# Sidewalk delivery robot

## Who needs it and why
An integrator sets up delivery services for single districts and campuses. It needs a four-wheeled robot that carries restaurant and grocery orders along the sidewalk by itself, and that its own staff can adapt and keep running.

## What it must do
- Carry 28 kg in a covered bay of at least 150 litres.
- Drive at 5.5 km/h or more, and cover 15 km on a charge.
- Climb a 1 in 12 access ramp fully loaded, and hold there without power.
- Stop within 1.5 m from full speed.
- Make a U-turn between walls 5 m apart.
- Stay locked on the way. With a flat battery, staff with a key can still open it and push it; passers-by cannot.

## Size and mass
- At most 1.5 m long and 1.4 m high.
- Passes an 800 mm gap, also while steering.
- At most 130 kg empty, for the van's ramp.

## Street conditions
- Rain and road splash. Three litres of spilled drink must not reach the electrics, even on a ramp.
- 60 mm of ground clearance.
- All wheels stay down when one front wheel stands 50 mm higher than the other.
- A front wheel may hit a kerb square on at full speed.
- People will stand on whatever sticks out in front: 800 N.

## What it must fit
- The integrator's 16-beam lidar: 103 mm diameter, 72 mm high, 1/4-20 thread, two pin holes 88.9 mm apart. It needs a clear view over the robot.

## Service
- Batteries and electronics can be reached with hand tools while the cargo body stays on.

## Volume, cost and maker
- 25 a year.
- A mid-priced product: cost matters, but less than days off the street.
- The maker is a small builder of special vehicles, with sheet-metal, welding, machining, printing and paint shops, and outside suppliers for castings, mouldings, gears and electronics.

## Design

I budget 102 kg empty, but the groups add up to about 117 kg, so I work the loads at 117 + 28 = 145 kg, or 1,420 N. On a 1 in 12 ramp that asks 118 N, plus about 28 N of rolling drag: 146 N, or 22 N m at 150 mm tyre radius. For a kerb hit I take 2.2 kN on one front tyre, about one and a half times the loaded weight.

## Turning without scrubbing

Skid steering turns on the spot, which a sidewalk would welcome. But four loaded tyres on a 915 mm wheelbase resist with about 0.7 x 1,420 N x 0.46 m = 457 N m. Over a 510 mm track that is 900 N a side, or 134 N m per side, six times the whole ramp torque. I drive the rear wheels and steer the front ones. The price is a turning circle.

Hub motors would need two brakes and two hand releases. One 450 W motor, a 25:1 gearbox and a differential need one of each. The motor gives 1.43 N m at 3,000 rpm; times 25, less a tenth for losses, that is 32 N m against 22. Two stages of 17:85 keep the final gear small, so the case hangs only 74 mm below the axle. Limited to 113 rpm, the robot does 6.4 km/h.

The spring-applied 4 N m brake on the motor becomes 100 N m at the axle, or 667 N at the tyres, against 118 N on the ramp. A Bowden cable from a key-locked ring in the tail releases it for pushing.

The steering motor's 10 N m passes an 18:54 gear pair to give 27 N m after losses. With half the weight in front, turning both standing tyres takes about 0.7 x 710 N x 60 mm = 30 N m at the kingpins, which the 65 mm crank and 75 mm arms bring down to 26. That leaves hardly any margin at the rating, so I rely on the 54 N m peak. A slip clutch between gear and shaft lets go at 2 x 0.15 x 5.1 kN x 35.5 mm = 54 N m, so a harder knock slips it and the gear motor is spared the rest. The encoder sits on the shaft, and a slip loses no position.

## Four wheels on crooked pavement

With both axles fixed against roll, 50 mm under one wheel would lift another. Independent front suspension cures that with twice the joints. A beam rocking on one central shaft does it with one: ±7.8° over the track is 69 mm. It has no bump travel of its own, so the front tyres take what both wheels meet together.

A kerb hit tries to yaw the beam: 2.2 kN x 255 mm = 561 N m. On the 22 mm shaft alone that is 537 MPa, and S355 yields at 355. Two stop screws behind the beam, 104 mm either side of the shaft, take it instead, with 2.2 x 255 / 104 = 5.4 kN on one of them.

At the rear, a swing arm pivots 250 mm ahead of the axle on two coil-overs. At the wheels they make about 14 N/mm, and with its centre 372 mm ahead of the axle the payload puts 163 N there. That sinks the tail 12 mm, out of about 20 mm of upward travel.

The front guard is a 6063 bar on a 40 x 20 x 3 stem, bolted under the beam. 800 N at 137 mm from the front bolt gives 59 MPa there and, through the beam, 107 MPa in the pivot shaft.

## A bay that opens at the side

A lid on top means lifting bags over an edge 1 m up. A door in the right side leaves only the liner's lip, at 547 mm. It swings 100° on two hidden gooseneck hinges; its hem, which is the grip, ends about 1.2 m up. A spring plunger sets it ajar, a hand lifts it, and from about 25° a 200 N gas spring carries it. Two slam latches stay locked without power, and a key lock in the tail opens both by cable.

The liner is a welded ABS tub, 747 x 509 mm inside. Up to its lip it holds 16 litres on the level and about 5.5 with the robot on the ramp. What runs past it leaves by two drains in the deck.

## Made without moulds

At 25 a year no mould pays. The frame is 40 x 25 mm steel tube, sawn and welded in a jig; an aluminium frame would save a few kilograms but lose strength at every weld. Most skins are 1.5 mm 5052, laser cut and folded, so the body is mainly flat faces and straight creases; the two vent panels are punched with their louvres. The gearbox and steering housings are milled from 6061. Each cover locates on two dowels, one in a round hole and one in a slot, so that any two halves go together. The lidar's pedestal is printed in nylon, with its two pins and the screw hole built in; it lifts the lidar above the roof and leans it 6° forward. Motors, brake, differential, dampers, latches and sensors are bought.

## Power and wiring

Two 12 V, 35 Ah batteries lie low between the axles. They feed an 80 A fuse, a 60 A breaker and a guard that cuts off at 22 V. The drives sit behind a contactor. Two stop buttons, in the tail and on the front panel, lie in series in two channels: one opens the contactor, the other drops the brake and the drivers' enable input. With the tail's alone, anyone in the robot's way would have to get round its 1.25 m to reach it. Computer, router and control board share a closed bay in the tail, with filtered fans blowing in. Leads to the swing arm and the beam reach the frame in slack bends.

## Building it and getting back in

The frame comes first, then the rear axle with its transaxle, the front axle, coil-overs, batteries and electrics, skirts and deck. The cargo box is finished on the bench with its door and lowered on. The tower follows; the sensor head, and then the front panel's stop button, are plugged in through its open front before the panel closes it. Wheels go on last. For service the liner lifts out, and three hatches open over electronics, batteries and power plate. The batteries come up through a 304 x 204 mm opening by their handles.

## Check against the brief

- **Payload and bay:** met; 28 kg and about 180 litres.
- **Speed:** met, 6.4 km/h.
- **Ramp:** climbing met, 22 of 32 N m. Holding not met: the brake makes 667 N against 118, but with one rear tyre on ice the differential lets the robot roll.
- **Range:** to be tested. About 180 W from 590 usable Wh gives 3.3 h, or 21 km.
- **Stopping:** to be tested. Rear tyres that keep 40% of the weight while stopping, with a grip of 0.6, stop it in 0.67 m, plus 0.18 m for a tenth of a second's delay.
- **U-turn:** met; the nose corner sweeps a 4.2 m circle.
- **Size:** met. It is 1,255 mm long, under 1,300 at full lock, and 1,235 high. It is 615 wide, and under 730 over the turned front tyres.
- **Mass:** met at about 117 kg, though 15 over my budget; to be weighed.
- **Locking, and opening or pushing with a key:** locking and opening met. Pushing is to be tested: the key frees the brake, but the steering has no hand release and must be turned back through its gear motor. If a hand can't do that, it needs a keyed release as well.
- **Spill:** met at rest, with about 5.5 litres held on the ramp. Not shown in a hard stop: at 0.24 g the lip holds back only about 1.9 litres, so over a litre of the three can run out. Before that is tested, the lip has to be raised, or the deck's joints and drains shown to keep it off the electrics.
- **Rain:** to be tested. The seam between tower and cargo box relies on foam squeezed from 4.5 to 3 mm, with six screws to draw it up only at the sensor head; the upright front seams only keep splash out. The fuse holders on the power plate aren't sealed, and only the plate under them shields them from the front wheels' spray: they need sealed boxes or inner wheel arches.
- **Ground clearance:** to be measured loaded. 76 mm under the gearbox, less about 10 for the tyres' squash (355 N, if 2.2 kN takes 62 mm), leaves 66.
- **Uneven ground:** met, 69 mm. At 50 the front springs take about 145 N off one tyre, which carries about 287 even when empty.
- **Kerb hit:** not met; the posts behind the stop screws come close to yield if the beam rocks during the hit, and 2.2 kN is too low. Up to that force a tyre takes in 0.5 x 2.2 kN x 62 mm = 68 J, and the loaded robot brings 229 J. Steel that gives 10 mm would stop the other 161 J only at 2 x 161 J / 10 mm = 32 kN, so the axle's mounting must yield backward on springs or rubber. The load has to be worked out from that energy and travel, and posts, screws and the whole front axle sized for it before the test.
- **Standing on the front:** met by calculation for a foot in the middle of the guard, at 59 MPa where 6063-T6 yields at about 170. Not shown for its end: 800 N x 120 mm = 96 N m twists the weld, where 6063 keeps under half its strength, so the weld has to be worked out. The kerb sensor above it also juts out, almost 50 mm past the nose; its two M4 screws have to be worked out too, and a foot on that is to be tested.
- **Lidar:** met. The view is clear down to almost 10° below level, where the roof's rear edge ends it. The two rear antennas end 20 mm below the roof, hidden behind that edge; with their feet at roof height they would stand in the view from 5° down. Their reception behind the cargo box is to be tested.
- **Service access:** met; the two voltage converters are reached with the tail panel off.
- **Cost:** not costed; parts and hours have to be priced before release, and the days off the street for wear and repairs worked out.

The weak spots are my own trades. The open differential pulls, and holds on a ramp, only as hard as the wheel with less grip allows. With one tyre on ice the robot can roll away, so it needs a limited-slip differential. Holding takes 118 N x 150 mm = 18 N m; a preload of 25 leaves room for wear, and in bends still slips before a tyre does, at 0.7 x 355 N x 150 mm = 37 N m. The room that its plates take in the gear case has to be worked out. The front has no bump travel. The guard is rigid, and no crumple zone. To spare legs it needs a foam face with a contact strip in the stop circuit; its depth has to be worked out, and adds to the lever of the 800 N.

Not yet in the model below, and holding up release: the kerb-hit parts, the differential and a gear case with room for it, the guard's face, the fuse holders' sealed boxes or the wheel arches, and a higher lip on the liner, unless the deck is shown to do without.

design.py (build123d, millimetres) builds the pieces and their assembly, and ends with product, the parts list, where each made piece names the folder of its shop programs. Its other words: bodies: what moves as one, the first standing still; joins: how the copies of a body hold; joints: a tree, each at 0 in the pose drawn; stops: copies that meet at the end of a range; loops: pins that close a linkage; couples: gears, screws, belts and cables; followers: pushed along until they touch; rolls: how it runs on the floor; springs: their two ends; cables: drawn only; order: each copy with the way it comes from, and how far; show: about six seconds of the product at work; along: threaded on before the wire is fixed; carries: the load of its use; yearly: how many are made in a year; spec: the ratings, loads, sizes and flows of such a product; drives: what moves each axis; tools: tool points with their payload; unit: two parts of one bought reducer or screw; tolerances: datums, sizes and fits that matter, by piece. Part 1 of 6:

FILE: design.py
"""X forward, Y to the left, Z up; the origin is on the ground under the rear axle.

Skins, frame plates and trays are drawn in place, from that origin; all other pieces from their own."""

import math
from contextlib import contextmanager

from build123d import *


# ---- Running gear
WHEELBASE, TRACK, TYRE_R, TYRE_W = 915, 510, 150, 85
BEAD_R, LIP_R, BARREL_R, RIM_W = 82.5, 88, 77, 70
WELL_R, WELL_Z, WELL_WALL, VALVE_HOLE = 70, (-13, 3), 4, 8.3  # the drop centre takes the bead while the tyre is levered on
BEAD_W, BEAD_TAPER, BEAD_GRIP, HUMP, SPOKE_R = 9, 5, 0.5, 1, 72  # tapered bead seats, each behind a safety hump
HUB_FACE, HUB_END, DISC_FACE = 12, 18, 28  # outward from the wheel's middle plane
PILOT_D, FLANGE_D, FLANGE_T, WHEEL_PCD, SPOKES = 44, 80, 8, 62, 5  # hub face: 5 x M6 on 62
SPINDLE_END, SPINDLE_THREAD, RELIEF = 35, 17.5, (9.4, 4)  # M12 ends of stub axles and half-shafts, with a DIN 76 relief

# ---- Body
SKIN, SKIN_R = 1.5, 2  # thickness and inner bend radius of the skins
HALF, ROOF_HALF = 300, 210
DECK_Z, DECK_T, EAVE_Z, ROOF_Z = 478, 3, 915, 1008
UNDER_DECK = DECK_Z - DECK_T
BAY_TOP, BAY_GASKET, BAY_RETURN, TAIL_FLANGE = UNDER_DECK - 2, 3, 14, 24  # the rims of tray and tail squeeze a gasket under the deck by a third
REAR_X, BULKHEAD_X, TOWER_X, FRONT_X = -68, 812, 815, 966
SKIRT_Z, REAR_ARCH_R = 155, 170
FRONT_ARCH = [(710, SKIRT_Z), (758, 260), (850, 313)]
NOSE_TIP, NOSE_CORNER_Z, TONGUE, NOSE_SLOT = (1012, 277), 353, (112, 172), (44, 335)
TAIL = [(REAR_X, BAY_TOP), (-96, 406), (-103, 370)]
VENT_X, LOUVRE, LOUVRE_XS, LOUVRE_ZS = 210, (92, 12, 5), (0, 132), (399, 418, 437)
VENT_SCREW_ZS = (388, 460)
VENT_SCREWS = [(x, z) for x in (-53, 195) for z in VENT_SCREW_ZS] + [(sum(LOUVRE_XS) / 2, VENT_SCREW_ZS[1])]
FLANGE_Y, SCREW_Y = 268, 281  # inner edge and screw line of the flanges at the deck
CARGO_SCREW_XS, TOWER_SCREW_XS = (240, 510, 780), (888, 935)
END_SCREW_Y, WALL_SCREW_Y, END_SCREW_IN, DRIVER_HOLE = 110, 215, 17, 12
SLIVER_SCREW_XS, PAN_SCREW_XS, PAN_SCREW_Y = (-30, 174), (310, 660), 284
NOSE_STUD = (284, 415)  # y and z of the flush studs in the nose
LAMP_Z, GRIP_Z, GRIP_PITCH, WALL_GROMMET_Z = 696, 497, 40, 873
ANTENNA_PLATE_Z, REAR_ANTENNA, PLATE_SCREW_Y, PLATE_SCREW_ZS = 910, (-155, 130), 80, (863, 892)  # the antennas end 20 below the roof, whose rear edge hides them from the lidar
HOOD_AT, HOOD_DIP, HOOD_SCREWS = (-122, 829), 48, [(-112, -13), (-112, 13)]
GUARD, GUARD_HALF, GUARD_SCREW_Y, GUARD_STRAP, GUARD_T = [(-103, 314), (-166, 179)], 135, 85, 50, 4
TAIL_FITTINGS = {"Data socket": -252, "Stop button": -195, "Release lock": -135, "Service socket": -85, "Power button": -33, "Key switch": 163, "Charge socket": 225, "Freewheel control": 272}
BREAKER_Y, BREAKER, BREAKER_SCREWS = 55, (44, 26, 38), 60  # its body, behind the tail panel

# ---- Door: hinges, stay and latch lie inside
DOOR_PIVOT, DOOR_OPEN, DOOR_GAP = (-172, 984), 100, 2
RIB_W, KNEE_W = 16, 24
NECK_R, NECK_W, NECK_HUB, NECK_LEG, NECK_T, NECK_XS = 66, 26, 12, 316, 5, (-33, 777)
HINGE_PIN, HINGE_BUSH, CHEEK_T = 8, (10, 5.5, 15, 1), 4  # each pin lies in two cheeks; the bush's seat, length, flange and its thickness
HINGE_FLOAT, HINGE_SPACER = 5.5, 5  # two spacers locate the rear gooseneck; the front one floats either way, and takes up the welders' tolerance
HEEL_ANGLE, HEEL_L, HEEL_TIP = 335, 106, 8  # the heel of each gooseneck meets a rubber buffer
DOOR_STOP_R, STOP_POST_D, BUFFER = 100, 16, (10, 20, 16)
JAMB_DEPTH, JAMB_W, SEAL_W, SILL = 10, 20, 12, 6
HEM, HEM_GAPE, HEM_END = 6, 10, 8  # the straight leg of the hem on the lower edge, the degrees that it stands open, and how far it stops short
INNER_SKIN, CLOSER_WALL = 1, 1.5
STAY_R, STAY_ANGLE, STAY_FOOT_Y, STAY_NUT = 62, 264, -195, 4.7  # shut, the stay stands at dead centre; it balances the door from about 25 degrees
STAY_STROKE, STAY_LENGTH, STAY_SPARE, STAY_EYE, STAY_SHOULDER = 100, 265, 3, 6, 8  # the door meets its stop before the gas spring is fully out
STRIKER, LATCH_PIVOT, LATCH_OPEN, LATCH_T = (-270, 545), (-215, 545), 20, 15
STRIKER_D, STRIKER_L = 8, 16  # a hook has 6 of room to either side
HOOK_RAMP = (20, 13)  # how far a hook's lead-in reaches beyond its catch and above the striker, which comes down on the door's arc
LATCH_BLOCK, LATCH_BLOCK_AT, LATCH_SCREWS, LATCH_WAY, RELEASE_WAY = (40, 12, 36), (-182, 545), (-10, 10), (-105, 565), (-105, 535)
EJECTOR_AT, EJECTOR_POST, EJECTOR_L, EJECTOR_STROKE, EJECTOR_GAP = (-258, 615), (44, 20), 64, 20, 4  # it sets the unlatched door 27 ajar at its hem, for the fingers
LINER_X, LINER_Y, LINER_H, LINER_T, LINER_LIP, FOAM = (-4, 748), (-250, 264), 330, 2.5, 45, 20
LINER_R, DRAIN_D, DRAIN_AT = 8, 8, (435, 245)  # the liner is a tub up to its lip; what runs past it leaves by the deck's drains, clear of the electrics

# ---- Hatches in the deck, over the electronics, the batteries and the power plate
OPENINGS = {"Hatch": (145, 500), "Battery hatch": (304, 204)}
HATCHES = [("Hatch", 130.5), ("Battery hatch", 435), ("Hatch", 692.5)]
HATCH_LAP, HATCH_T, HATCH_GAP, HATCH_GASKET = 15, 2, 2, 3  # a hatch rests on its clinch nuts, and squeezes its gasket by a third
RUNNER_L, RUNNER_SCREW_Y = 420, 70
HATCH_Z = DECK_Z + HATCH_GAP
LINER_Z = HATCH_Z + HATCH_T + FOAM

# ---- Tower and sensor head
BAND_T, BAND_TOP, BAND_DIP, BAND_HOLE, COVER_Z = 3, 1005.4, 20, 11, 1005
BAND_GAP, BAND_GROMMET, BAND_SLEEVE = 1, (9, 15, 1.2), 7  # each screw clamps a sleeve; the acrylic lies in a grommet round it, and slides 1 either way with heat
SHELF_Z, TOWER_POST, POST_XS, POST_Y = 913, 25, (835, 935), 245
BAND_SCREW_Z, BAND_SIDE_SCREWS, BAND_FRONT_SCREWS = 990, (885, 915, 945), (-250, -90, 90, 250)
WINDOW, WINDOW_AT, FRONT_LENS_Z = (18, 64), (852, 957), 965
SONAR_Z, SONAR_X, SONAR_Y = 952, 920, 190
FRONT_ANTENNA, DOME, SIDE_EYE, PEDESTAL_EYE = (868, 232), (932, 125), (852, -112), (934, 0)
STALK_H, AERIAL, AERIAL_COLLAR, DOME_SIZE = 75, (35, 78), (22, 15), (32, 40)
PEDESTAL_X, PEDESTAL_H, PEDESTAL_R, PEDESTAL_PCD = 891, 136, (68, 50), 116
LIDAR_D, LIDAR_H, LIDAR_TILT, LIDAR_AHEAD, LIDAR_DOWELS = 103, 72, 6, 4, 88.9
LEDGE_X, LEDGE_HALF, LEDGE_TOP, PANEL_SCREW_Z, PANEL_SCREW_YS = 950, POST_Y - 20, 938, 929, (-190, -70, 70, 190)  # the front panel's top, behind the band
SEAM, RETURN_W, STRIP_W, STRIP_T, ROOF_SEAL = 3.2, 20, 13, 4.5, (13, 2)  # each seam of the tower is backed by a return and squeezes a foam strip by a third
ROOF_TIES, EAVE_TIE, TIE_HOLE, TIE_SPACER_D = [(65, 984), (195, 984)], (260, 922), 6, 12  # y and z of the screws that draw the sensor head onto spacers on the cargo box, just inside its seal
CLOCK_PIN, CLOCK_HOLE, CLOCK_PITCH, STALK_PIN, CAMERA_KEY = 3, 3.1, 18, 13, 3  # pins and a key that aim the cameras
FRONT_EYE_X, NAV_AT, RACK_Z, RACK_SCREW_ZS = 918, (880, 75), (600, 860), (620, 840)
KEYPAD_AT, KEYPAD_PITCH, SPEAKER_AT = (886, 820), 76, (886, 700)  # on the left side
FRONT_STOP_AT = (0, 840)  # y and z of the stop button on the front panel
TOWER_WAY, REAR_WAY, SHELF_WAY, COVER_WAY = (885, 190), (-27, 60), (880, 165), (842, 0)  # cable ways

# ---- Frame: 40 x 25 x 2 steel tube
TUBE_H, TUBE_W, TUBE_WALL, TUBE_R, CROSS_WALL = 40, 25, 2, 3, 1.5
RAIL_Y, UPPER_Z, LOWER_Z, RAIL_X, FRAME_POST_XS = 125, 350, 135, (-35, 935), (250, 720)
RAIL_TOP, NUT_HEAD = UPPER_Z + TUBE_H / 2, 1.5
RISER_XS, RISER_D = (20, 250, 562, 890), 14
TRAY_NUT_XS, POWER_NUT_XS, PAN_NUT_XS = (60, 180), (598, 803), (310, 660)
CLEVIS_W, CLEVIS_L, CLEVIS_T, CLEVIS_EYE = 30, 28, 3, 20
DAMPER_L, DAMPER_STROKE, SPRING_SEATS = 140, {"rear": 25, "front": 40}, (22, 118)  # the beam rocks nearly 8 degrees, and follows 69 of twist in the ground
SPRING_OD, SPRING_WIRE, SPRING_COILS, SPRING_FREE = 42, 5, 7, 121

# ---- Swing arm and transaxle
ARM, ARM_Y, ARM_Z, ARM_X, ARM_TIE_X = 30, 171, 195, (-50, 268), 200
ARM_BOSS_D, ARM_BOSS_L, REAR_EYE_Z = 22, 37.4, 353
PIN_SOCKET, ARM_FLOAT = 10, {-1: 2.5, 1: 0}  # the left pivot locates the arm; the right one floats either way, and takes up the welders' tolerance
CLAMP_T, CLAMP_PITCH, CLAMP_R, CLAMP_BACK, CLAMP_LINER = 20, 72, 26.5, 33, 3  # the shut clamp squeezes its liner by a sixth
AXLE_D, AXLE_BORE, AXLE_SPIGOT, SOCKET_L, AXLE_END_Y = 48, 32, 46, 20, 200
AXLE_BEARING_Y, RING_Y, READER_X, READER_SCREW_YS = 177.5, (203, 213), -36, (200, 211)
READER_TRAVEL = 2  # either way in its slots, to set the air gap of 1.5
SPLIT_Y, MOTOR_ANGLE, HELIX, PINION_Z, WHEEL_Z = -90, 45, 15, 17, 85
FINAL_M, FIRST_M, FINAL_W, FIRST_W = 1.25, 1, (-19, -3), (6, 18)
FIRST_HUB, FIRST_HUB_D, FIRST_SEAT, FIRST_PRESS, FIRST_KEY = (-2, 18), 28, 17, 0.03, (5, 18)  # the key's flank bears 90 MPa under the brake's 20 N m
SPLINE, SPLINE_L, SPLINE_RELIEF, SIDE_GEAR = (0.5, 32), 19, (14.6, 14), (7.5, 26, 20.8)  # involute spline, module and teeth; the side gear's ends and hub
LAY_U = FINAL_M * (PINION_Z + WHEEL_Z) / 2 / math.cos(math.radians(HELIX))
MOTOR_U = LAY_U + FIRST_M * (PINION_Z + WHEEL_Z) / 2 / math.cos(math.radians(HELIX))
CASE_ROOM, CASE_WALL, CASE_SEAM, CASE_FLANGE = (59, 41), 4, 9.5, 15  # the room's radii at axle and motor, and what lies round it
GASKET, GASKET_SHEET, CASE_FLANGE_T, CASE_RIGHT, CASE_LEFT = 0.5, 0.6, 10, -46, 33  # the gasket as squeezed and as cut
CARRIER_SEATS, LAY_SEATS, CROWN_PCD, DIFF_W = (-43, 20), (-30, 20), 76, -17
MOTOR_D, MOTOR_L, MOTOR_PCD, BRAKE_PCD, BRAKE_L = 90, 150, 100, 72, 36.3
MOTOR_SQUARE, MOTOR_EAR, MOTOR_TAP = (84, 8.5), 5.5, 9  # the motor's flange is screwed on from outside, into blind threads
MOTOR_SPIGOT, SPIGOT_CORD, SPIGOT_GROOVE = (40, 6), 2, (45.4, 1.5)  # its face squeezes an O-ring by a quarter
PORT, PORT_R, FILLER_ANGLE, BREATHER_R = (10, 1, 8), 52, 70, 30  # M10 x 1 ports; the filler lies that far from the top, and sets the level
# The case is filled with 0.2 litres of semi-fluid EP gear grease, NLGI 00; both large gears dip into it
RELEASE_PIVOT, RELEASE_ARM, RELEASE_ANGLE, RELEASE_STOP, FREEWHEEL_PULL = (-52, 24), 26, 20, -6, 9  # the brake's hand release, and the stop of its cable's sheath
LOCK_PLUG, LOCK_TURN, LOCK_CAM, PLUNGER, GATE_Z = 8, 90, (13, 5, 3), (10, 12), -18  # the pull ring is locked: its cam passes the gate only when a key has turned it

# ---- Front axle and steering, measured from the middle of the beam
CASTER, LOCK, KINGPIN_Y, STOP_LOCK, STOP_T = 3, 40, 195, 37, 6  # the lock is the shaft's; the inner knuckle meets its stop just beyond
BEAM_W, BEAM_H, KING_BOSS_L, JAW, KNUCKLE_T, KNUCKLE_WEB = 30, 40, 52.4, 55, 5, 24
PIVOT_D, PIVOT_TUBE_D, PIVOT_X, FRONT_EYE_Y, BRIDGE_X, BRIDGE_Z = 22, 34, (-182, -16.5), 146, 3, 200
PIVOT_BORE, PIVOT_BUSH, BRACE = 25, (20, 32, 1.5), (90, 4)  # one bore takes both ISO 3547 bushes; their length, flange and its thickness
THRUST_Y, THRUST_D, THRUST_X, THRUST_PAD, THRUST_GAP = 104, 16, (-170.7, -32.7), (34, 46, 3), 0.3  # stop screws behind the beam take a wheel's knock off its pivot
STEER_X, STEER_M, STEER_TEETH, STEER_W, PINION_SEAT = 31, 2, (18, 54), (78.5, 94.5), 68  # the pinion's end runs in a bearing in the box's floor
STEER_HUB, STEER_KEY, STEER_COLLAR, BEARING_WAY = (75, 103), (6, 22), 25, 33  # the hub fills the room between the bearings, and the nut clamps it
# The gear sits in a slip clutch, which saves the gear motor when a wheel is knocked. Gears and linings are greased; the nut is set on the bench until
# the gear slips at 54 N m (two faces, friction 0.15, 5.1 kN at a radius of 35.5). The encoder is on the shaft, so a slip loses no position
CLUTCH_Z, CLUTCH_T, CLUTCH_LINING, CLUTCH_PINS, GEAR_WEB = 78, 3, (58, 84, 1.5), (47, 3, 60), (88, 4)
CLUTCH_SPRING, CLUTCH_SPRING_H, CLUTCH_NUT = (36, 71, 2), {"free": 4.6, "fitted": 2.7}, (35, 52, 8)  # DIN 2093 C 71; DIN 981 KM 7
STEER_MOTOR_X = STEER_X - STEER_M * sum(STEER_TEETH) / 2
CRANK_R, CRANK_SPREAD, CRANK_Z, STEER_ARM, ROD_RISE = 65, 16, (26, 34), 75, 15
BOX_Z, BOX_FLOOR, LID_Z, BOX_R, BOX_NOSE, BRACKET_T = 64, 77, (103, 114), (68, 40), 97, 5
BOX_BOLTS = [(x, s * y) for x, y in ((31, 63), (-45, 33)) for s in (-1, 1)]
LID_SCREWS, BOX_DOWELS = [(75.5, -44.5), (75.5, 44.5)], [(10, -59.5), (10, 59.5)]
MOTOR_FLANGE_T, MOTOR_PILOT, MOTOR_SHAFT, MOTOR_FLAT = 5, 56, 12, 5
GEARMOTOR_PCD, STEER_READER = 44, [(60, -11), (60, 11)]
KERB_L, KERB_H, KERB_LENS, KERB_SCREWS = 43, (-8, 28), 16, [(-11, 0), (11, 0)]  # heights from its screws
KERB_Z, KERB_WEDGE, KERB_TAP, KERB_DIP = 70, 4.5, 10, 15  # less the caster, it looks 12 degrees down, and meets the pavement 1.1 m ahead

# ---- Front bumper, measured from the middle of the beam
BUMPER, BUMPER_X, BUMPER_Z = (240, 30), 140, -25
BUMPER_STEM = (40, 20, 3)  # a flat tube, bolted into a fork under the beam
FORK_X, FORK_T, FORK_PLAY, FORK_BOLT_XS = (-60, 15), 5, 0.15, (-47, 3)  # the play at each side is taken up by the powder coats

# ---- Electrics
BATTERY, BATTERY_XS, PAN_X, PAN_Z, PAN_PLAY = (130, 195, 170), (370, 500), (275, 695), 117, 3.5
STRAP_W, STRAP_T, STRAP_SLOT = 40, 1.5, 8  # the slots leave room for the largest U1 cases, 197 x 132
TRAY_Z, TRAY_X, TRAY_WAY, POWER_X = RAIL_TOP + NUT_HEAD, (-96, 222), (190, 440), (586, 815)
FAN_AT, FAN_PITCH, FAN_T, FAN_FILTER, FILTER_MAT = (132, 418), 50, 15, 6, (92, 62, 5)  # the fans blow in and keep the bay above outside pressure; all four openings have filters
TAIL_SCREW, FLOOR_WAY, RISER_SEAL = (-86, 110), (-12, 95), (13, 38, 3)
BOARD, BOARD_AT, BOARD_HOLES, BOARD_MID_HOLE, BOARD_RISE = (140, 90), (125, -215), (130, 80), 22, 8
BOARD_PLUGS = {  # x, y on the board, JST series and pins: only the two fans share a plug
    "supply": (-54, 36, "VH", 2), "logic": (-43, 36, "XH", 2), "coil": (-30, 36, "XH", 4), "brake": (-15, 36, "VH", 3), "stop": (4, 36, "VH", 5), "drive": (22, 36, "XH", 3), "fan 1": (36, 36, "PH", 3), "fan 2": (48, 36, "PH", 3),
    "tail": (-52, -36, "PH", 5), "lamp": (-40, -36, "PH", 2), "latches": (-25, -36, "XH", 6), "serial": (-8, -36, "PH", 4), "can": (9, -36, "XH", 5), "encoders": (36, -36, "PH", 8)}
UNITS = {  # length, width, height; where it stands and how it is turned; its sockets at the -y and at the +y side
    "Computer": ((150, 150, 58), "tray", (92, 0, 90), ["trunk", "power", "net"], ["serial", "button", "data", "camera"]),
    "Router": ((110, 64, 30), "tray", (128, 215, 0), ["power", "net", "lidar", "service"], ["aerial 1", "aerial 2", "aerial 3", "aerial 4"]),
    "Main converter": ((74, 44, 26), "tray", (2, 216, 90), ["in", "computer"], ["router", "hub"]),
    "Logic converter": ((58, 40, 22), "tray", (2, -222, 90), ["out"], ["in"]),
    "Main fuse": ((60, 36, 22), "power", (625, 180, 90), [], ["in", "out", "charge"]),
    "Battery guard": ((56, 44, 36), "power", (625, 70, 90), ["out", "minus"], ["in", "key"]),
    "Fuse box": ((130, 60, 38), "power", (735, 140, 90), ["plus", "bus", "minus", "return"], ["main", "logic", "board", "charge"]),
    "Contactor": ((62, 46, 56), "power", (625, -40, 90), ["in", "out"], ["coil"]),
    "Traction controller": ((160, 76, 42), "power", (745, -105, 90), ["plus", "minus", "steering", "can out"], ["motor 1", "motor 2", "can in"]),
    "Steering fuse": ((30, 20, 24), "power", (745, 25, 90), ["in"], ["out", "brake"]),
    "Steering driver": ((76, 50, 28), "power", (625, -215, 90), ["motor 1", "motor 2", "encoder"], ["supply", "can"]),
    "Sensor hub": ((250, 60, 28), "rack", (0, 780, 0), ["power", "trunk", "lidar", "keypad", "speaker", "kerb", "nav"], ["eye 1", "sonar 1", "sonar 2", "eye 2", "eye 3", "eye 4", "sonar 3", "sonar 4", "eye 5"]),
    "Lidar interface": ((90, 56, 28), "rack", (0, 650, 0), ["net"], ["power", "lidar"]),
    "Navigation unit": ((60, 44, 26), "shelf", (*NAV_AT, 0), ["dome 1", "dome 2"], ["data"]),
}
UNIT_EAR, UNIT_BASE, SOCKET_OUT = 7, 3, 8

# ---- Standard parts
PITCH = {3: 0.5, 4: 0.7, 5: 0.8, 6: 1, 8: 1.25, 10: 1.5, 12: 1.75, 16: 2, 35: 1.5}
CLEAR = {3: 3.4, 4: 4.5, 5: 5.5, 6: 6.6, 8: 9, 10: 11}
CAP_HEAD = {3: (5.5, 2.5), 4: (7, 3), 5: (8.5, 4), 6: (10, 5), 8: (13, 6)}  # ISO 4762: head and key
BUTTON_HEAD = {3: (5.7, 1.65, 2), 4: (7.6, 2.2, 2.5), 5: (9.5, 2.75, 3), 6: (10.5, 3.3, 4), 8: (14, 4.4, 5)}  # ISO 7380: head, height, key
LOCK_NUT = {4: (7, 3.2, 5), 5: (8, 4.7, 6.3), 6: (10, 5.2, 7), 8: (13, 6.8, 9.2), 10: (16, 8.4, 11.4), 16: (24, 14.8, 19.6)}  # ISO 10511: flats, hexagon, height
HEX_HEAD = (16, 6.4)  # ISO 4017 M10: flats and height
WASHER = {6: (6.4, 12, 1.6), 10: (10.5, 20, 2)}  # ISO 7089
BEARING = {6001: (12, 17.1, 28, 8), 6004: (20, 27, 42, 12), 6202: (15, 21.4, 35, 11), 6805: (25, 28.8, 37, 7), 6904: (20, 25.4, 37, 9)}  # bore, inner ring, outside, width
TIGHT, FLOAT, DOWEL_DEPTH = 0.02, 0.25, 6.2  # N7 seat of a pressed bearing; end room of a shaft's second bearing; blind holes for 4 x 12 dowels
DOWEL_SLOT, DOWEL_SLOT_BAND = (5, 4.04), 0.025  # a cover's slot for its second ISO 2338 dowel, and the tolerance of its width either way
TURNED_FILLET = 1.5  # in recesses that a round tool turns
CLINCH_HOLE, STANDOFF_HOLE, RIVET_HOLE, SWITCH_HOLE, STEM_HOLE = 5.4, 4.2, 9, 22.3, 12.5
X, Y, Z = Vector(1, 0, 0), Vector(0, 1, 0), Vector(0, 0, 1)
SIDES = (-1, 1)  # right, left
CUT = Mode.SUBTRACT
STANDING = (Align.CENTER, Align.CENTER, Align.MIN)


# ======================================================================== Features

def polar(r, angle, x=0, y=0):
    return x + r * math.cos(math.radians(angle)), y + r * math.sin(math.radians(angle))


def ring(pcd, count, start=0, x=0, y=0):
    return [polar(pcd / 2, start + 360 * k / count, x, y) for k in range(count)]


def level(z):
    """The x-y plane at a height."""
    return Plane.XY.offset(z)


def across(x):
    """The y-z plane at a station; it faces forward."""
    return Plane.YZ.offset(x)


def along(y):
    """The x-z plane at a width; it faces the right side."""
    return Plane.XZ.offset(-y)


def outline(*corners):
    """A face through corners (x, y), or (x, y, r) where they are rounded."""
    points, ends = [Vector(c[0], c[1]) for c in corners], []
    for k, corner in enumerate(corners):
        at = points[k]
        back, on = (points[k - 1] - at).normalized(), (points[(k + 1) % len(points)] - at).normalized()
        r, half = corner[2] if len(corner) > 2 else 0, math.radians(back.get_angle(on)) / 2
        ends.append((at + back * (r / math.tan(half)), at + (back + on).normalized() * (r / math.sin(half) - r), at + on * (r / math.tan(half))) if r else (at,))
    edges = []
    for k, end in enumerate(ends):
        if len(end) == 3:
            edges.append(Edge.make_three_point_arc(*end))
        if (ends[(k + 1) % len(ends)][0] - end[-1]).length > 1e-6:
            edges.append(Edge.make_line(end[-1], ends[(k + 1) % len(ends)][0]))
    return Face(Wire(edges))


def patch(x0, x1, y0, y1, r=0):
    return outline((x0, y0, r), (x1, y0, r), (x1, y1, r), (x0, y1, r))


def both_ways(*half):
    """An outline that is the same for +y and -y, from the corners of one half."""
    return outline(*half, *[(c[0], -c[1], *c[2:]) for c in half[::-1]])


def oval(x0, r0, x1, r1):
    """Two circles on the x axis and the tangents between them."""
    a = math.degrees(math.acos((r0 - r1) / (x1 - x0)))
    p, q, s, t = polar(r0, a, x0), polar(r0, -a, x0), polar(r1, -a, x1), polar(r1, a, x1)
    return Face(Wire([Edge.make_three_point_arc(p, (x0 - r0, 0), q), Edge.make_line(q, s), Edge.make_three_point_arc(s, (x1 + r1, 0), t), Edge.make_line(t, p)]))


def beside(points, d):
    """The line that runs d to the left of the points."""
    ways = [(Vector(*b) - Vector(*a)).normalized() for a, b in zip(points, points[1:])]
    left = [Vector(-w.Y, w.X) for w in (ways[0], *ways, ways[-1])]
    return [tuple(Vector(*p) + (a + b) * (d / (1 + a.dot(b))))[:2] for p, a, b in zip(points, left, left[1:])]


def folded(points, t=SKIN, r=SKIN_R):
    """A folded sheet seen along its bends: one face follows the points, and the metal lies to their left. r is the inner radius of all bends, or of each."""
    radii = [0, *(r if isinstance(r, list) else [r] * (len(points) - 2)), 0]
    turns = [0, *[math.copysign(1, (Vector(*b) - Vector(*a)).cross(Vector(*c) - Vector(*b)).Z) for a, b, c in zip(points, points[1:], points[2:])], 0]
    near = [(*p, abs(s) * (r + t * (s > 0))) for p, s, r in zip(points, turns, radii)]
    far = [(*p, abs(s) * (r + t * (s < 0))) for p, s, r in zip(beside(points, t), turns, radii)]
    return outline(*near, *far[::-1])


def prism(plane, face, amount, mode=Mode.ADD):
    extrude(plane * face, abs(amount), dir=plane.z_dir * math.copysign(1, amount), mode=mode)


def spun(*corners, mode=Mode.ADD):
    """Revolves an outline of (radius, z) about Z."""
    revolve(Plane.XZ * outline(*corners), Axis.Z, mode=mode)


def bosses(plane, d, points, height, mode=Mode.ADD):
    """Round bosses that rise from a plane, or hang from it if the height is negative."""
    with Locations(*[plane.location * Pos(x, y, min(height, 0)) for x, y in points]):
        Cylinder(d / 2, abs(height), align=STANDING, mode=mode)


def holes(plane, d, points, depth):
    """Holes that go down from a plane, or up if the depth is negative."""
    bosses(plane, d, points, -depth, CUT)


def tapped(plane, d, points, depth):
    """Blind threads, drilled three pitches deeper."""
    holes(plane, d, points, depth)
    holes(plane, core(d), points, depth + math.copysign(3 * PITCH[d], depth))


def core(d):
    return round(d - PITCH[d] + 0.01, 1)


def lip(a, b, inward, down, length, t=SKIN, r=SKIN_R, relief=2):
    """Folds a square flange on the outer edge from a to b of a sheet that lies toward inward, with bend reliefs."""
    a, b = Vector(*a), Vector(*b)
    plane = Plane(a, x_dir=inward, z_dir=b - a)
    s, run = math.copysign(1, plane.y_dir.dot(down)), (b - a).length
    prism(plane, patch(-t, r + t, -s, s * (t + 0.01)), run, CUT)
    for start in (-relief, run) if relief else ():
        prism(plane.offset(start), patch(-t, r + t + 1, -s, s * (t + 0.01)), relief, CUT)
    path = [(0, s * length), (0, 0), (r + t + 0.5, 0)]
    prism(plane, folded(path[::int(s)], t, r), run)


def box_tube(length, w=TUBE_W, h=TUBE_H, wall=TUBE_WALL, r=TUBE_R):
    """Rectangular tube along X, about its middle."""
    prism(across(-length / 2), patch(-w / 2, w / 2, -h / 2, h / 2, r), length)
    prism(across(-length / 2), patch(wall - w / 2, w / 2 - wall, wall - h / 2, h / 2 - wall, r - wall), length, CUT)


def sleeve(bore, d, length, edge=0.5):
    spun((bore / 2 + edge, 0), (d / 2 - edge, 0), (d / 2, edge), (d / 2, length - edge), (d / 2 - edge, length), (bore / 2 + edge, length), (bore / 2, length - edge), (bore / 2, edge))


def hexagon(flats):
    return outline(*ring(flats / math.cos(math.pi / 6), 6))


def slot(length, w, x=0):
    return patch(x - length / 2, x + length / 2, -w / 2, w / 2, w / 2)


def second_dowel(dowels):
    """The place of the second of two dowels; its x points away from the first."""
    (x0, y0), (x1, y1) = dowels
    return Pos(x1, y1) * Rot(0, 0, math.degrees(math.atan2(y1 - y0, x1 - x0)))


def dowel_slot(dowels):
    """It lies in line with the dowels, so it sets a cover's angle and leaves their distance free."""
    return second_dowel(dowels) * slot(*DOWEL_SLOT)


def dowel_tolerances(dowels, z, inward):
    """A cover is measured from its joint face, its dowel hole and one flank of its slot; the other flank sets the slot's width."""
    w, middle = DOWEL_SLOT[1], z + inward * DOWEL_DEPTH / 2
    face, flank, other = [list((second_dowel(dowels) * Pos(0, *p)).position) for p in ((w, z), (w / 2, middle), (-w / 2, middle))]
    return {"datums": [face, [*dowels[0], middle], flank], "features": [{"at": other, "place": DOWEL_SLOT_BAND}]}


def keyseat(d, w, depth, z, length):
    """A DIN 6885 keyseat on the +x side of a shaft along Z."""
    prism(Plane((d / 2 - depth, 0, z), x_dir=Z, z_dir=X), slot(length, w), d, CUT)


def keyway(w, reach, z0, z1):
    prism(level(z0), patch(0, reach, -w / 2, w / 2), z1 - z0, CUT)


def teeth(module, count, z0, z1, helix=0, backlash=0.1, heights=(1, 1.25), mode=Mode.ADD):
    """An involute gear or spline from z0 to z1, with a tooth on +x half way up; heights are addendum and dedendum, in modules."""
    lean = math.cos(math.radians(helix))
    r, pressure = module * count / 2 / lean, math.atan(math.tan(math.radians(20)) / lean)
    base, tip, root = r * math.cos(pressure), r + heights[0] * module, r - heights[1] * module
    half = lambda q: math.degrees(math.pi / 2 / count - backlash / 2 / r + math.tan(pressure) - pressure - math.sqrt(max(q / base, 1) ** 2 - 1) + math.acos(min(base / q, 1)))
    twist, foot, edges = math.degrees((z1 - z0) * math.tan(math.radians(helix)) / r), max(base, root), []
    for k in range(count):
        at = lambda q, s, k=k: polar(q, 360 * k / count - twist / 2 + s * half(q))
        if foot > root:
            edges += [Edge.make_line(at(root, -1), at(foot, -1)), Edge.make_line(at(foot, 1), at(root, 1))]
        edges += [Edge.make_three_point_arc(at(foot, -1), at(r, -1), at(tip, -1)), Edge.make_line(at(tip, -1), at(tip, 1)),
                  Edge.make_three_point_arc(at(tip, 1), at(r, 1), at(foot, 1)), Edge.make_line(at(root, 1), at(root, -1, k + 1))]
    face = level(z0) * Face(Wire(edges))
    add(Solid.extrude_linear_with_rotation(face, (0, 0, z0), (0, 0, z1 - z0), twist) if helix else Solid.extrude(face, (0, 0, z1 - z0)), mode=mode)


def on(point, z, x=None):
    """A place at a point, with its z axis along z."""
    return Plane(Vector(*point), x_dir=x, z_dir=z).location


# ======================================================================== Places worked out from the sizes

BEAM = Pos(WHEELBASE, 0, TYRE_R) * Rot(0, -CASTER, 0)
KERB = Pos(BOX_NOSE + KERB_WEDGE, 0, KERB_Z) * Rot(0, KERB_DIP, 0)  # on the beam
KERB_FACE = Plane(KERB * across(0).location)
GEARBOX = on((0, SPLIT_Y, TYRE_R), Y, (polar(1, MOTOR_ANGLE)[0], 0, polar(1, MOTOR_ANGLE)[1]))
NOSE_WAY = (Vector(NOSE_TIP[0], 0, NOSE_TIP[1]) - Vector(FRONT_X, 0, DECK_Z)).normalized()
NOSE_OUT = Vector(-NOSE_WAY.Z, 0, NOSE_WAY.X)
TAIL_WAY = (Vector(TAIL[1][0], 0, TAIL[1][1]) - Vector(TAIL[0][0], 0, TAIL[0][1])).normalized()
TAIL_FACE = Plane(((TAIL[0][0] + TAIL[1][0]) / 2, 0, (TAIL[0][1] + TAIL[1][1]) / 2), x_dir=Y, z_dir=(TAIL_WAY.Z, 0, -TAIL_WAY.X))
DOOR_LINE = [(-ROOF_HALF, ROOF_Z), (-HALF, EAVE_Z), (-HALF, DECK_Z + DOOR_GAP)]  # y, z of the door's outside
SLOPE = (Vector(*DOOR_LINE[1]) - Vector(*DOOR_LINE[0])).normalized()
RETURN_ZS = (DECK_Z + 8, SHELF_Z - 4)
LINING_H = EAVE_Z - DECK_Z - 88
CHEEKS = (NECK_T / 2 + HINGE_FLOAT, -NECK_T / 2 - HINGE_BUSH[3] - HINGE_FLOAT)  # the faces of a hinge's gap, from its gooseneck toward the end wall
STOP_POST_L = NECK_XS[0] - CHEEKS[0] - REAR_X - SKIN
STAY_PIN = polar(STAY_R, STAY_ANGLE, *DOOR_PIVOT)
STAY_OUT = polar(STAY_R, STAY_ANGLE - DOOR_OPEN, *DOOR_PIVOT)  # the stay's pin when the door is open
STAY_FOOT = (STAY_FOOT_Y, STAY_OUT[1] - math.sqrt((STAY_LENGTH - STAY_SPARE) ** 2 - (STAY_OUT[0] - STAY_FOOT_Y) ** 2))
STAY_SHUT = math.dist(STAY_PIN, STAY_FOOT)
LIDAR = Pos(LIDAR_AHEAD, 0, PEDESTAL_H) * Rot(0, LIDAR_TILT, 0)  # on the pedestal
PEDESTAL = Pos(PEDESTAL_X, 0, COVER_Z)
HOOD = on((HOOD_AT[0], 0, HOOD_AT[1]), (-polar(1, HOOD_DIP)[0], 0, -polar(1, HOOD_DIP)[1]), Y)
RACK_X = POST_XS[0] + TOWER_POST / 2
COVER_HALF, COVER_FRONT = HALF - BAND_T - BAND_GAP, FRONT_X - BAND_GAP
PLATES = {"tray": (level(TRAY_Z + 2), 2), "power": (level(TRAY_Z + 3), 3), "rack": (across(RACK_X + 2), 2), "shelf": (level(SHELF_Z), 3)}  # face and thickness
ROD_Z = sum(CRANK_Z) / 2
CRANK_PINS = {s: polar(CRANK_R, -s * CRANK_SPREAD, STEER_X) for s in SIDES}  # each rod takes the far pin, so the inner wheel turns further
ROD_L = math.dist(CRANK_PINS[1], (STEER_ARM, KINGPIN_Y))


def nose_x(z):
    return FRONT_X + (z - DECK_Z) * NOSE_WAY.X / NOSE_WAY.Z


def nose_down(z):
    """How far down the nose's slope a height lies."""
    return (z - DECK_Z) / NOSE_WAY.Z


def door_line(depth, top=ROOF_Z, bottom=DECK_Z + DOOR_GAP):
    """The door's section, depth further in, from the height top on its bevel down to bottom."""
    _, (y, z), _ = beside(DOOR_LINE, depth)
    return [(y + (top - z) * SLOPE.X / SLOPE.Y, top), (y, z), (y, bottom)]


def door_stop():
    """Where a buffer meets the heel of its gooseneck when the door is open, from the pivot."""
    flank = math.acos((NECK_HUB - HEEL_TIP) / HEEL_L) - math.acos((NECK_HUB + BUFFER[1] / 2) / DOOR_STOP_R)
    return polar(DOOR_STOP_R, HEEL_ANGLE - DOOR_OPEN - math.degrees(flank))


def opening(name, beyond=0):
    """The outline of a hatch's opening, or one that far outside it."""
    x, y = [size / 2 + beyond for size in OPENINGS[name]]
    return patch(-x, x, -y, y, 12)


def hatch_screws(name, at=0):
    x, y = [(size + HATCH_LAP) / 2 for size in OPENINGS[name]]
    return pairs([at - x, at + x], y - HATCH_LAP) + (pairs([at - x / 3, at + x / 3], y) if x > y else ring(2 * x, 2, 0, at))


def case_point(angle, beyond):
    """A point that far outside the gear room, on the side that faces the angle."""
    at_motor = math.cos(math.radians(angle)) > (CASE_ROOM[0] - CASE_ROOM[1]) / MOTOR_U
    return polar(CASE_ROOM[at_motor] + beyond, angle, MOTOR_U * at_motor)


def case_outline(beyond):
    return oval(0, CASE_ROOM[0] + beyond, MOTOR_U, CASE_ROOM[1] + beyond)


STRAP_POINT, CASE_DOWELS = case_point(81, CASE_SEAM), [case_point(145, CASE_SEAM), case_point(-45, CASE_SEAM)]
CASE_SCREWS = [case_point(a, CASE_SEAM) for a in (10, -81, 110, -110, 180)]
CASE_SCREWS += [tuple((Vector(*case_point(s * 81, CASE_SEAM)) + Vector(*case_point(s * 82, CASE_SEAM))) / 2)[:2] for s in SIDES]
MOTOR_SCREWS, BREATHER_PORT = ring(MOTOR_PCD, 4, 45, MOTOR_U), polar(BREATHER_R, -MOTOR_ANGLE, MOTOR_U)
DRAIN_PORT, FILLER_PORT = [polar(PORT_R, -MOTOR_ANGLE - a) for a in (180, FILLER_ANGLE)]


def unit_place(name):
    _, plate, (x, y, turn), _, _ = UNITS[name]
    return PLATES[plate][0].location * Pos(x, y) * Rot(0, 0, turn)


def unit_holes(name):
    """A unit's screw holes, on its plate."""
    (length, _, _), _, (x, y, turn), _, _ = UNITS[name]
    return ring(length + 2 * UNIT_EAR, 2, turn, x, y)


def unit_sockets(name):
    """The mouth of each socket of a unit, and the side that it faces."""
    (length, w, h), _, _, *rows = UNITS[name]
    return {key: (Vector(length * ((k + 0.5) / len(row) - 0.5), s * (w / 2 + SOCKET_OUT), h - 10), Y * s) for s, row in zip(SIDES, rows) for k, key in enumerate(row)}


def plate_holes(plate):
    return [p for name in UNITS if UNITS[name][1] == plate for p in unit_holes(name)]


def pairs(xs, y):
    """Points to the right and to the left at each x."""
    return [(x, s * y) for x in xs for s in SIDES]


FAN_STUDS = [(FAN_AT[0] + s * FAN_PITCH / 2, FAN_AT[1] + s * FAN_PITCH / 2) for s in SIDES]
BOARD_SCREWS = [(a * BOARD_HOLES[0] / 2, b * BOARD_HOLES[1] / 2) for a in SIDES for b in SIDES] + pairs([0], BOARD_MID_HOLE)
STRAP_XS = (BATTERY_XS[0] - BATTERY[0] / 2, BATTERY_XS[1] + BATTERY[0] / 2)
END_SCREWS, WALL_SCREWS = pairs([REAR_X + END_SCREW_IN], END_SCREW_Y), pairs([BULKHEAD_X - END_SCREW_IN], WALL_SCREW_Y)
PLATE_SCREWS = [(s * PLATE_SCREW_Y, z) for s in SIDES for z in PLATE_SCREW_ZS]
HATCH_SCREWS = [p for name, x in HATCHES for p in hatch_screws(name, x)]
PANEL_SCREWS = [(y, PANEL_SCREW_Z) for y in PANEL_SCREW_YS]
TOWER_TIES = [(s * y, z) for y, z in (*ROOF_TIES, EAVE_TIE) for s in SIDES]
STALK_TURNS = {SIDE_EYE: -90, PEDESTAL_EYE: 0}
SHELF_UNITS = [(WINDOW_AT[0], -HALF + 16), (WINDOW_AT[0], HALF - 16), (FRONT_EYE_X, 0)]


# ======================================================================== Wheels

def rim_bed():
    """Corners from one lip to the other: bead seat, hump, ramp, drop centre, and the same again."""
    seat, (z0, z1), toe = RIM_W / 2 - 4, WELL_Z, BEAD_R - BEAD_W * math.tan(math.radians(BEAD_TAPER))
    ledge = [(LIP_R, seat), (BEAD_R, seat, TURNED_FILLET), (toe, seat - BEAD_W, TURNED_FILLET), (toe + HUMP, seat - BEAD_W - 1.5), (toe + HUMP, seat - BEAD_W - 2.5)]
    return [*[(r, -z, *f) for r, z, *f in ledge], (toe, z0 - 5), (WELL_R, z0, TURNED_FILLET), (WELL_R, z1, TURNED_FILLET), (toe - 2, z1 + 8), *ledge[::-1]]


def make_rim():
    edge, inside, floor = RIM_W / 2, WELL_R - WELL_WALL, HUB_FACE - 0.5
    with BuildPart() as rim:
        spun((15.5, DISC_FACE), (15, DISC_FACE - 0.5), (15, DISC_FACE - 4), (16, DISC_FACE - 4), (16, HUB_END + 1), (PILOT_D / 2 + 0.05, HUB_END + 1), (PILOT_D / 2 + 0.05, HUB_FACE + 0.5), (PILOT_D / 2 + 0.55, HUB_FACE), (inside, HUB_FACE),
             (inside, WELL_Z[0] - 2.5), (BARREL_R, WELL_Z[0] - 8), (BARREL_R, 1 - edge), (BARREL_R + 1, -edge), (LIP_R - 1, -edge), (LIP_R, 1 - edge), *rim_bed(),
             (LIP_R, edge - 1), (LIP_R - 1, edge), (BARREL_R + 3, edge), (BARREL_R - 2, DISC_FACE))
        with BuildSketch(level(floor)) as windows:  # five twin spokes
            Circle(SPOKE_R - 0.5)
            Circle(FLANGE_D / 2 - 2, mode=CUT)
            with PolarLocations(BARREL_R / 2, SPOKES):
                Rectangle(BARREL_R, 22, mode=CUT)
            fillet(windows.vertices(), 4.5)
            with PolarLocations(56, SPOKES):
                SlotOverall(30, 9)
        extrude(amount=DISC_FACE - floor, mode=CUT)
        holes(level(DISC_FACE), CLEAR[6], ring(WHEEL_PCD, SPOKES), DISC_FACE - HUB_FACE)
        holes(across(-BEAD_R), VALVE_HOLE, [(0, sum(WELL_Z) / 2)], inside - BEAD_R - 2)
    return rim.part


def make_tyre():
    """Tubeless; its beads are drawn unstretched."""
    seat, wall = RIM_W / 2 - 4, TYRE_W / 2
    with BuildPart() as tyre:
        side = [(BEAD_R - BEAD_GRIP - BEAD_W * math.tan(math.radians(BEAD_TAPER)), seat - BEAD_W), (BEAD_R - BEAD_GRIP, seat, 2), (LIP_R + 0.2, seat), (LIP_R + 0.2, seat + 5), (106, wall, 25), (138, wall, 18), (TYRE_R, 12, 50)]
        revolve(Plane.XZ * both_ways(*side), Axis.Z)
        revolve(Plane.XZ * both_ways((BEAD_R - 3, seat - BEAD_W), (LIP_R + 4, seat - BEAD_W), (108, wall - 10, 15), (TYRE_R - 14, wall - 10, 18)), Axis.Z, mode=CUT)  # air
        for z, r in ((-24, TYRE_R - 7), (-8, TYRE_R - 3), (8, TYRE_R - 3), (24, TYRE_R - 7)):  # ribbed tread
            spun((r, z - 1.25), (TYRE_R + 1, z - 1.25), (TYRE_R + 1, z + 1.25), (r, z + 1.25), mode=CUT)
    return tyre.part


def make_hub_cap():
    """Its six snap fingers spring from the dome, inside the skirt; their barbs slope both ways."""
    root = 5
    with BuildPart() as cap:
        spun((13.6, -8), (14.4, -8), (15.4, -5), (15.4, -4.7), (14.8, -4.1), (14.8, root), (15.7, root), (15.7, 0), (17, 0), (17, root + 1), (14, 10.5, 3), (0, 10.5), (0, 8.5), (11.5, 8.5), (13.6, root))
        with BuildSketch(level(root)):
            with PolarLocations(14, 6):
                Rectangle(3, 3)
        extrude(amount=-root - 8, mode=CUT)
    return cap.part

# ======================================================================== Lower body

def make_right_skirt():
    y, back = -HALF, 0.2 + SKIN / NOSE_OUT.X
    step_x, low_z = VENT_X + 3, TRAY_Z
    top, corner = Vector(nose_x(UNDER_DECK) - back, y, UNDER_DECK), Vector(nose_x(NOSE_CORNER_Z) - back, y, NOSE_CORNER_Z)
    with BuildPart() as skirt:
        with BuildSketch(along(y)):
            with BuildLine():
                crown = (0, TYRE_R + REAR_ARCH_R)
                foot = (math.sqrt(REAR_ARCH_R ** 2 - (SKIRT_Z - TYRE_R) ** 2), SKIRT_Z)
                Polyline(FRONT_ARCH[2], (corner.X, corner.Z), (top.X, top.Z), (step_x, UNDER_DECK), (step_x, low_z), (TAIL[2][0], low_z), (TAIL[2][0] - 1.5, low_z - 10), crown)
                RadiusArc(crown, foot, REAR_ARCH_R)
                Line(foot, FRONT_ARCH[0])
                ThreePointArc(*FRONT_ARCH)
            make_face()
        extrude(amount=-SKIN, dir=-Y)
        lip((TRAY_X[1] + BAY_RETURN / 2, y, UNDER_DECK), (FRONT_X - 16, y, UNDER_DECK), -Z, Y, HALF - FLANGE_Y)
        lip((REAR_X + 8, y, low_z), (VENT_X - 25, y, low_z), -Z, Y, HALF - FLANGE_Y)
        lip((PAN_X[0], y, SKIRT_Z), (PAN_X[1], y, SKIRT_Z), Z, Y, HALF - FLANGE_Y)
        lip(top + NOSE_WAY * 20, corner - NOSE_WAY * 20, -NOSE_OUT, Y, HALF - FLANGE_Y - 4)
        holes(level(UNDER_DECK), CLEAR[4], [(x, -SCREW_Y) for x in CARGO_SCREW_XS + TOWER_SCREW_XS], SKIN)
        holes(level(SKIRT_Z), DRIVER_HOLE, [(CARGO_SCREW_XS[1], -SCREW_Y)], -SKIN)
        holes(level(low_z), CLEAR[4], [(x, -SCREW_Y) for x in SLIVER_SCREW_XS], SKIN)
        holes(level(SKIRT_Z), CLEAR[4], [(x, -PAN_SCREW_Y) for x in PAN_SCREW_XS], -SKIN)
        holes(Plane((nose_x(NOSE_STUD[1]), -NOSE_STUD[0], NOSE_STUD[1]), z_dir=NOSE_OUT), CLEAR[4], [(0, 0)], 5)
    return skirt.part


def make_left_skirt():
    return mirror(make_right_skirt(), Plane.XZ)


def vent_corners():
    return [(REAR_X + (DECK_Z - BAY_TOP) * TAIL_WAY.X / TAIL_WAY.Z, DECK_Z), TAIL[1], (TAIL[2][0], TRAY_Z + 1), (VENT_X, TRAY_Z + 1), (VENT_X, DECK_Z)]


def make_right_vent_panel():
    length, w, h = LOUVRE
    with BuildPart() as panel:
        prism(along(-HALF), outline(*vent_corners()), -SKIN)
        for sink, mode in ((0, Mode.ADD), (SKIN, CUT)):  # pressed louvres, open downward
            with Locations(*[along(sink - HALF).location * Pos(x, z) * Rot(90, 0, 0) for x in LOUVRE_XS for z in LOUVRE_ZS]):
                Wedge(length, h, w, h, w - 0.01, length - h, w, align=(Align.CENTER, Align.MIN, Align.CENTER), mode=mode)
        split(bisect_by=along(0.2 - HALF - h), keep=Keep.BOTTOM)  # their lips are blunt
        holes(along(-HALF), CLEAR[4], VENT_SCREWS, SKIN)
    return panel.part


def make_left_vent_panel():
    return mirror(make_right_vent_panel(), Plane.XZ)


def make_tail_panel():
    half = HALF - SKIN - 0.3
    with BuildPart() as panel:
        prism(along(half), folded([(REAR_X + TAIL_FLANGE, BAY_TOP), *TAIL, (TAIL[2][0] + 28, TAIL[2][1])]), 2 * half)
        prism(level(TAIL[2][1]), patch(TAIL[2][0] + 12, TAIL[2][0] + 30, -HALF, -FLANGE_Y), SKIN, CUT)
        prism(level(TAIL[2][1]), patch(TAIL[2][0] + 12, TAIL[2][0] + 30, FLANGE_Y, HALF), SKIN, CUT)
        holes(TAIL_FACE, SWITCH_HOLE, [(y, 0) for y in TAIL_FITTINGS.values()], SKIN)
        prism(TAIL_FACE, Pos(BREAKER_Y, 0) * patch(*[s * (size / 2 + 0.3) for size in BREAKER[:2] for s in SIDES], 2), -SKIN, CUT)
        holes(TAIL_FACE, CLINCH_HOLE, ring(BREAKER_SCREWS, 2, 0, BREAKER_Y), SKIN)
        holes(level(BAY_TOP), CLINCH_HOLE, END_SCREWS, SKIN)
        holes(level(TRAY_Z), CLEAR[4], pairs(TAIL_SCREW[:1], TAIL_SCREW[1]), SKIN)
    return panel.part


def make_rear_guard():
    x, (knee, foot) = RAIL_X[0] - TUBE_W - NUT_HEAD, [Vector(x, 0, z) for x, z in GUARD]
    slope, top = Plane(foot, x_dir=knee - foot, z_dir=(knee - foot).cross(Y)), (knee - foot).length - 8
    inner, outer = [GUARD_SCREW_Y + s * GUARD_STRAP / 2 for s in SIDES]
    with BuildPart() as guard:
        prism(along(GUARD_HALF), folded([GUARD[1], GUARD[0], (x, UPPER_Z - 24), (x, UPPER_Z + 16)], GUARD_T, GUARD_T), 2 * GUARD_HALF)
        shield = both_ways((0, GUARD_HALF, 10), (top, GUARD_HALF, 10), (top, outer, 3), (2 * top, outer), (2 * top, inner), (top, inner, 3))  # on two straps
        prism(slope.offset(-100), shield, 200, Mode.INTERSECT)
        holes(across(x), CLEAR[6], [(s * GUARD_SCREW_Y, UPPER_Z) for s in SIDES], GUARD_T)
    return guard.part


def make_deck():
    with BuildPart() as deck:
        prism(level(UNDER_DECK), patch(REAR_X + 2, FRONT_X - 4, SKIN + 1 - HALF, HALF - SKIN - 1, 3), DECK_T)
        top = level(DECK_Z)
        holes(top, CLEAR[8], pairs(RISER_XS, RAIL_Y), DECK_T)
        holes(top, CLEAR[4], pairs(CARGO_SCREW_XS + TOWER_SCREW_XS, SCREW_Y) + END_SCREWS + WALL_SCREWS, DECK_T)
        holes(top, CLEAR[5], pairs(POST_XS, POST_Y), DECK_T)
        holes(top, 40, pairs(TOWER_WAY[:1], TOWER_WAY[1]), DECK_T)
        holes(top, 25, [REAR_WAY], DECK_T)
        holes(top, DRAIN_D, pairs(DRAIN_AT[:1], DRAIN_AT[1]), DECK_T)
        holes(top, CLINCH_HOLE, HATCH_SCREWS, DECK_T)
        for name, x in HATCHES:
            prism(top, Pos(x, 0) * opening(name), -DECK_T, CUT)
    return deck.part


def hatch_plate(name):
    prism(level(0), opening(name, HATCH_LAP), HATCH_T)
    holes(level(0), CLEAR[4], hatch_screws(name) + pairs([0], RUNNER_SCREW_Y), -HATCH_T)


def hatch_frame(name):
    prism(level(0), opening(name, HATCH_LAP) - opening(name), HATCH_GASKET)
    holes(level(0), 8.5, hatch_screws(name), -HATCH_GASKET)


def make_hatch():
    with BuildPart() as hatch:
        hatch_plate("Hatch")
    return hatch.part


def make_hatch_gasket():
    with BuildPart() as gasket:
        hatch_frame("Hatch")
    return gasket.part


def make_battery_hatch():
    with BuildPart() as hatch:
        hatch_plate("Battery hatch")
    return hatch.part


def make_battery_hatch_gasket():
    with BuildPart() as gasket:
        hatch_frame("Battery hatch")
    return gasket.part


# ======================================================================== Cargo box and door

def roof_edge():
    return door_line(SKIN + DOOR_GAP)[0][0]


def make_cargo_hood():
    with BuildPart() as hood:
        prism(across(REAR_X + SKIN), folded([(FLANGE_Y, DECK_Z), (HALF, DECK_Z), (HALF, EAVE_Z), (ROOF_HALF, ROOF_Z), (roof_edge(), ROOF_Z)]), BULKHEAD_X - REAR_X - 2 * SKIN)
        holes(level(DECK_Z), CLINCH_HOLE, [(x, SCREW_Y) for x in CARGO_SCREW_XS], -SKIN)
    return hood.part


def end_wall(x, inward):
    """An end of the cargo box, with its flange on the deck."""
    r = SKIN + SKIN_R
    prism(across(x), outline((HALF, DECK_Z, r), (HALF, EAVE_Z, r), (ROOF_HALF, ROOF_Z, r), *door_line(SKIN + DOOR_GAP, bottom=DECK_Z)), inward * SKIN)
    lip((x, 8 - FLANGE_Y, DECK_Z), (x, FLANGE_Y - 8, DECK_Z), Z, X * inward, END_SCREW_IN + 9)


def make_rear_wall():
    with BuildPart() as wall:
        end_wall(REAR_X, 1)
        holes(level(DECK_Z), CLEAR[4], END_SCREWS, -SKIN)
        holes(across(REAR_X), STEM_HOLE, [(0, LAMP_Z)], -SKIN)
        holes(across(REAR_X), 20, [(0, WALL_GROMMET_Z)], -SKIN)
        holes(across(REAR_X), CLEAR[4], [(s * GRIP_PITCH / 2, GRIP_Z) for s in SIDES], -SKIN)
        holes(across(REAR_X), CLINCH_HOLE, PLATE_SCREWS, -SKIN)
    return wall.part


def make_front_wall():
    with BuildPart() as wall:
        end_wall(BULKHEAD_X, -1)
        holes(level(DECK_Z), CLINCH_HOLE, WALL_SCREWS, -SKIN)
        holes(across(BULKHEAD_X), 20, [LATCH_WAY], SKIN)
        holes(across(BULKHEAD_X), CLINCH_HOLE, TOWER_TIES, SKIN)
    return wall.part


def doorway(margin):
    """Cuts away what lies more than margin inside the door's edges."""
    top = Vector(*DOOR_LINE[0]) + SLOPE * (margin - 3)
    out = Vector(SLOPE.Y, -SLOPE.X) * 30
    corners = [tuple(top + out)[:2], (-HALF - 30, EAVE_Z), (-HALF - 30, DECK_Z + SILL + margin - 2), (-FLANGE_Y, DECK_Z + SILL + margin - 2), tuple(top - out)[:2]]
    prism(across(REAR_X + margin), outline(*corners), BULKHEAD_X - REAR_X - 2 * margin, CUT)


def make_door_frame():
    with BuildPart() as frame:
        prism(across(REAR_X + SKIN), folded([*door_line(JAMB_DEPTH, ROOF_Z - SKIN, DECK_Z), (-FLANGE_Y, DECK_Z)]), BULKHEAD_X - REAR_X - 2 * SKIN)
        doorway(JAMB_W)
        holes(level(DECK_Z), CLINCH_HOLE, [(x, -SCREW_Y) for x in CARGO_SCREW_XS], -SKIN)
    return frame.part


def make_door_seal():
    """Drawn as the shut door squeezes it."""
    margin = JAMB_W - SEAL_W - 2
    with BuildPart() as seal:
        prism(across(REAR_X + margin), folded(door_line(SKIN, ROOF_Z - 3.2, DECK_Z + SILL + margin), JAMB_DEPTH - SKIN, SKIN + SKIN_R), BULKHEAD_X - REAR_X - 2 * margin)
        doorway(JAMB_W - 2)
    return seal.part


def make_door():
    """Its lower edge is hemmed inward, and is the grip."""
    (y, z), r = DOOR_LINE[2], 2 * SKIN
    run = r / math.tan(math.radians(HEM_GAPE / 2))
    apex = (y, z + r - run)
    with BuildPart() as door:
        prism(across(REAR_X), folded([*DOOR_LINE[:2], apex, polar(run + HEM, 90 - HEM_GAPE, *apex)], r=[SKIN_R, SKIN]), BULKHEAD_X - REAR_X - 1)
        for x, s in ((REAR_X, 1), (BULKHEAD_X - 1, -1)):  # the hem stops short of the end walls
            prism(across(x), patch(y - 1, y + 10, z - 1, z + r + 1) + patch(y + SKIN + 0.1, y + 10, z, z + 2 * r + HEM), s * HEM_END, CUT)
    return door.part


def make_door_skin():
    y, z0, z1 = SKIN - HALF, DECK_Z + 46, EAVE_Z - 36
    with BuildPart() as skin:
        prism(across(LINER_X[0]), folded([(y, z1 + 18), (y, z1), (y + FOAM, z1), (y + FOAM, z0), (y, z0), (y, z0 - 18)], INNER_SKIN), LINER_X[1] - LINER_X[0])
    return skin.part


def make_door_closer():
    """Bonded between door and skin at each end, so that the box is closed and the door doesn't twist."""
    with BuildPart() as closer:
        box_tube(LINING_H, FOAM, FOAM, CLOSER_WALL, CLOSER_WALL + 0.5)
    return closer.part


def make_wall_foam():
    with BuildPart() as foam:
        Box(LINER_X[1] - LINER_X[0] - 2 * FOAM - 2, LINING_H, FOAM, align=STANDING)
    return foam.part
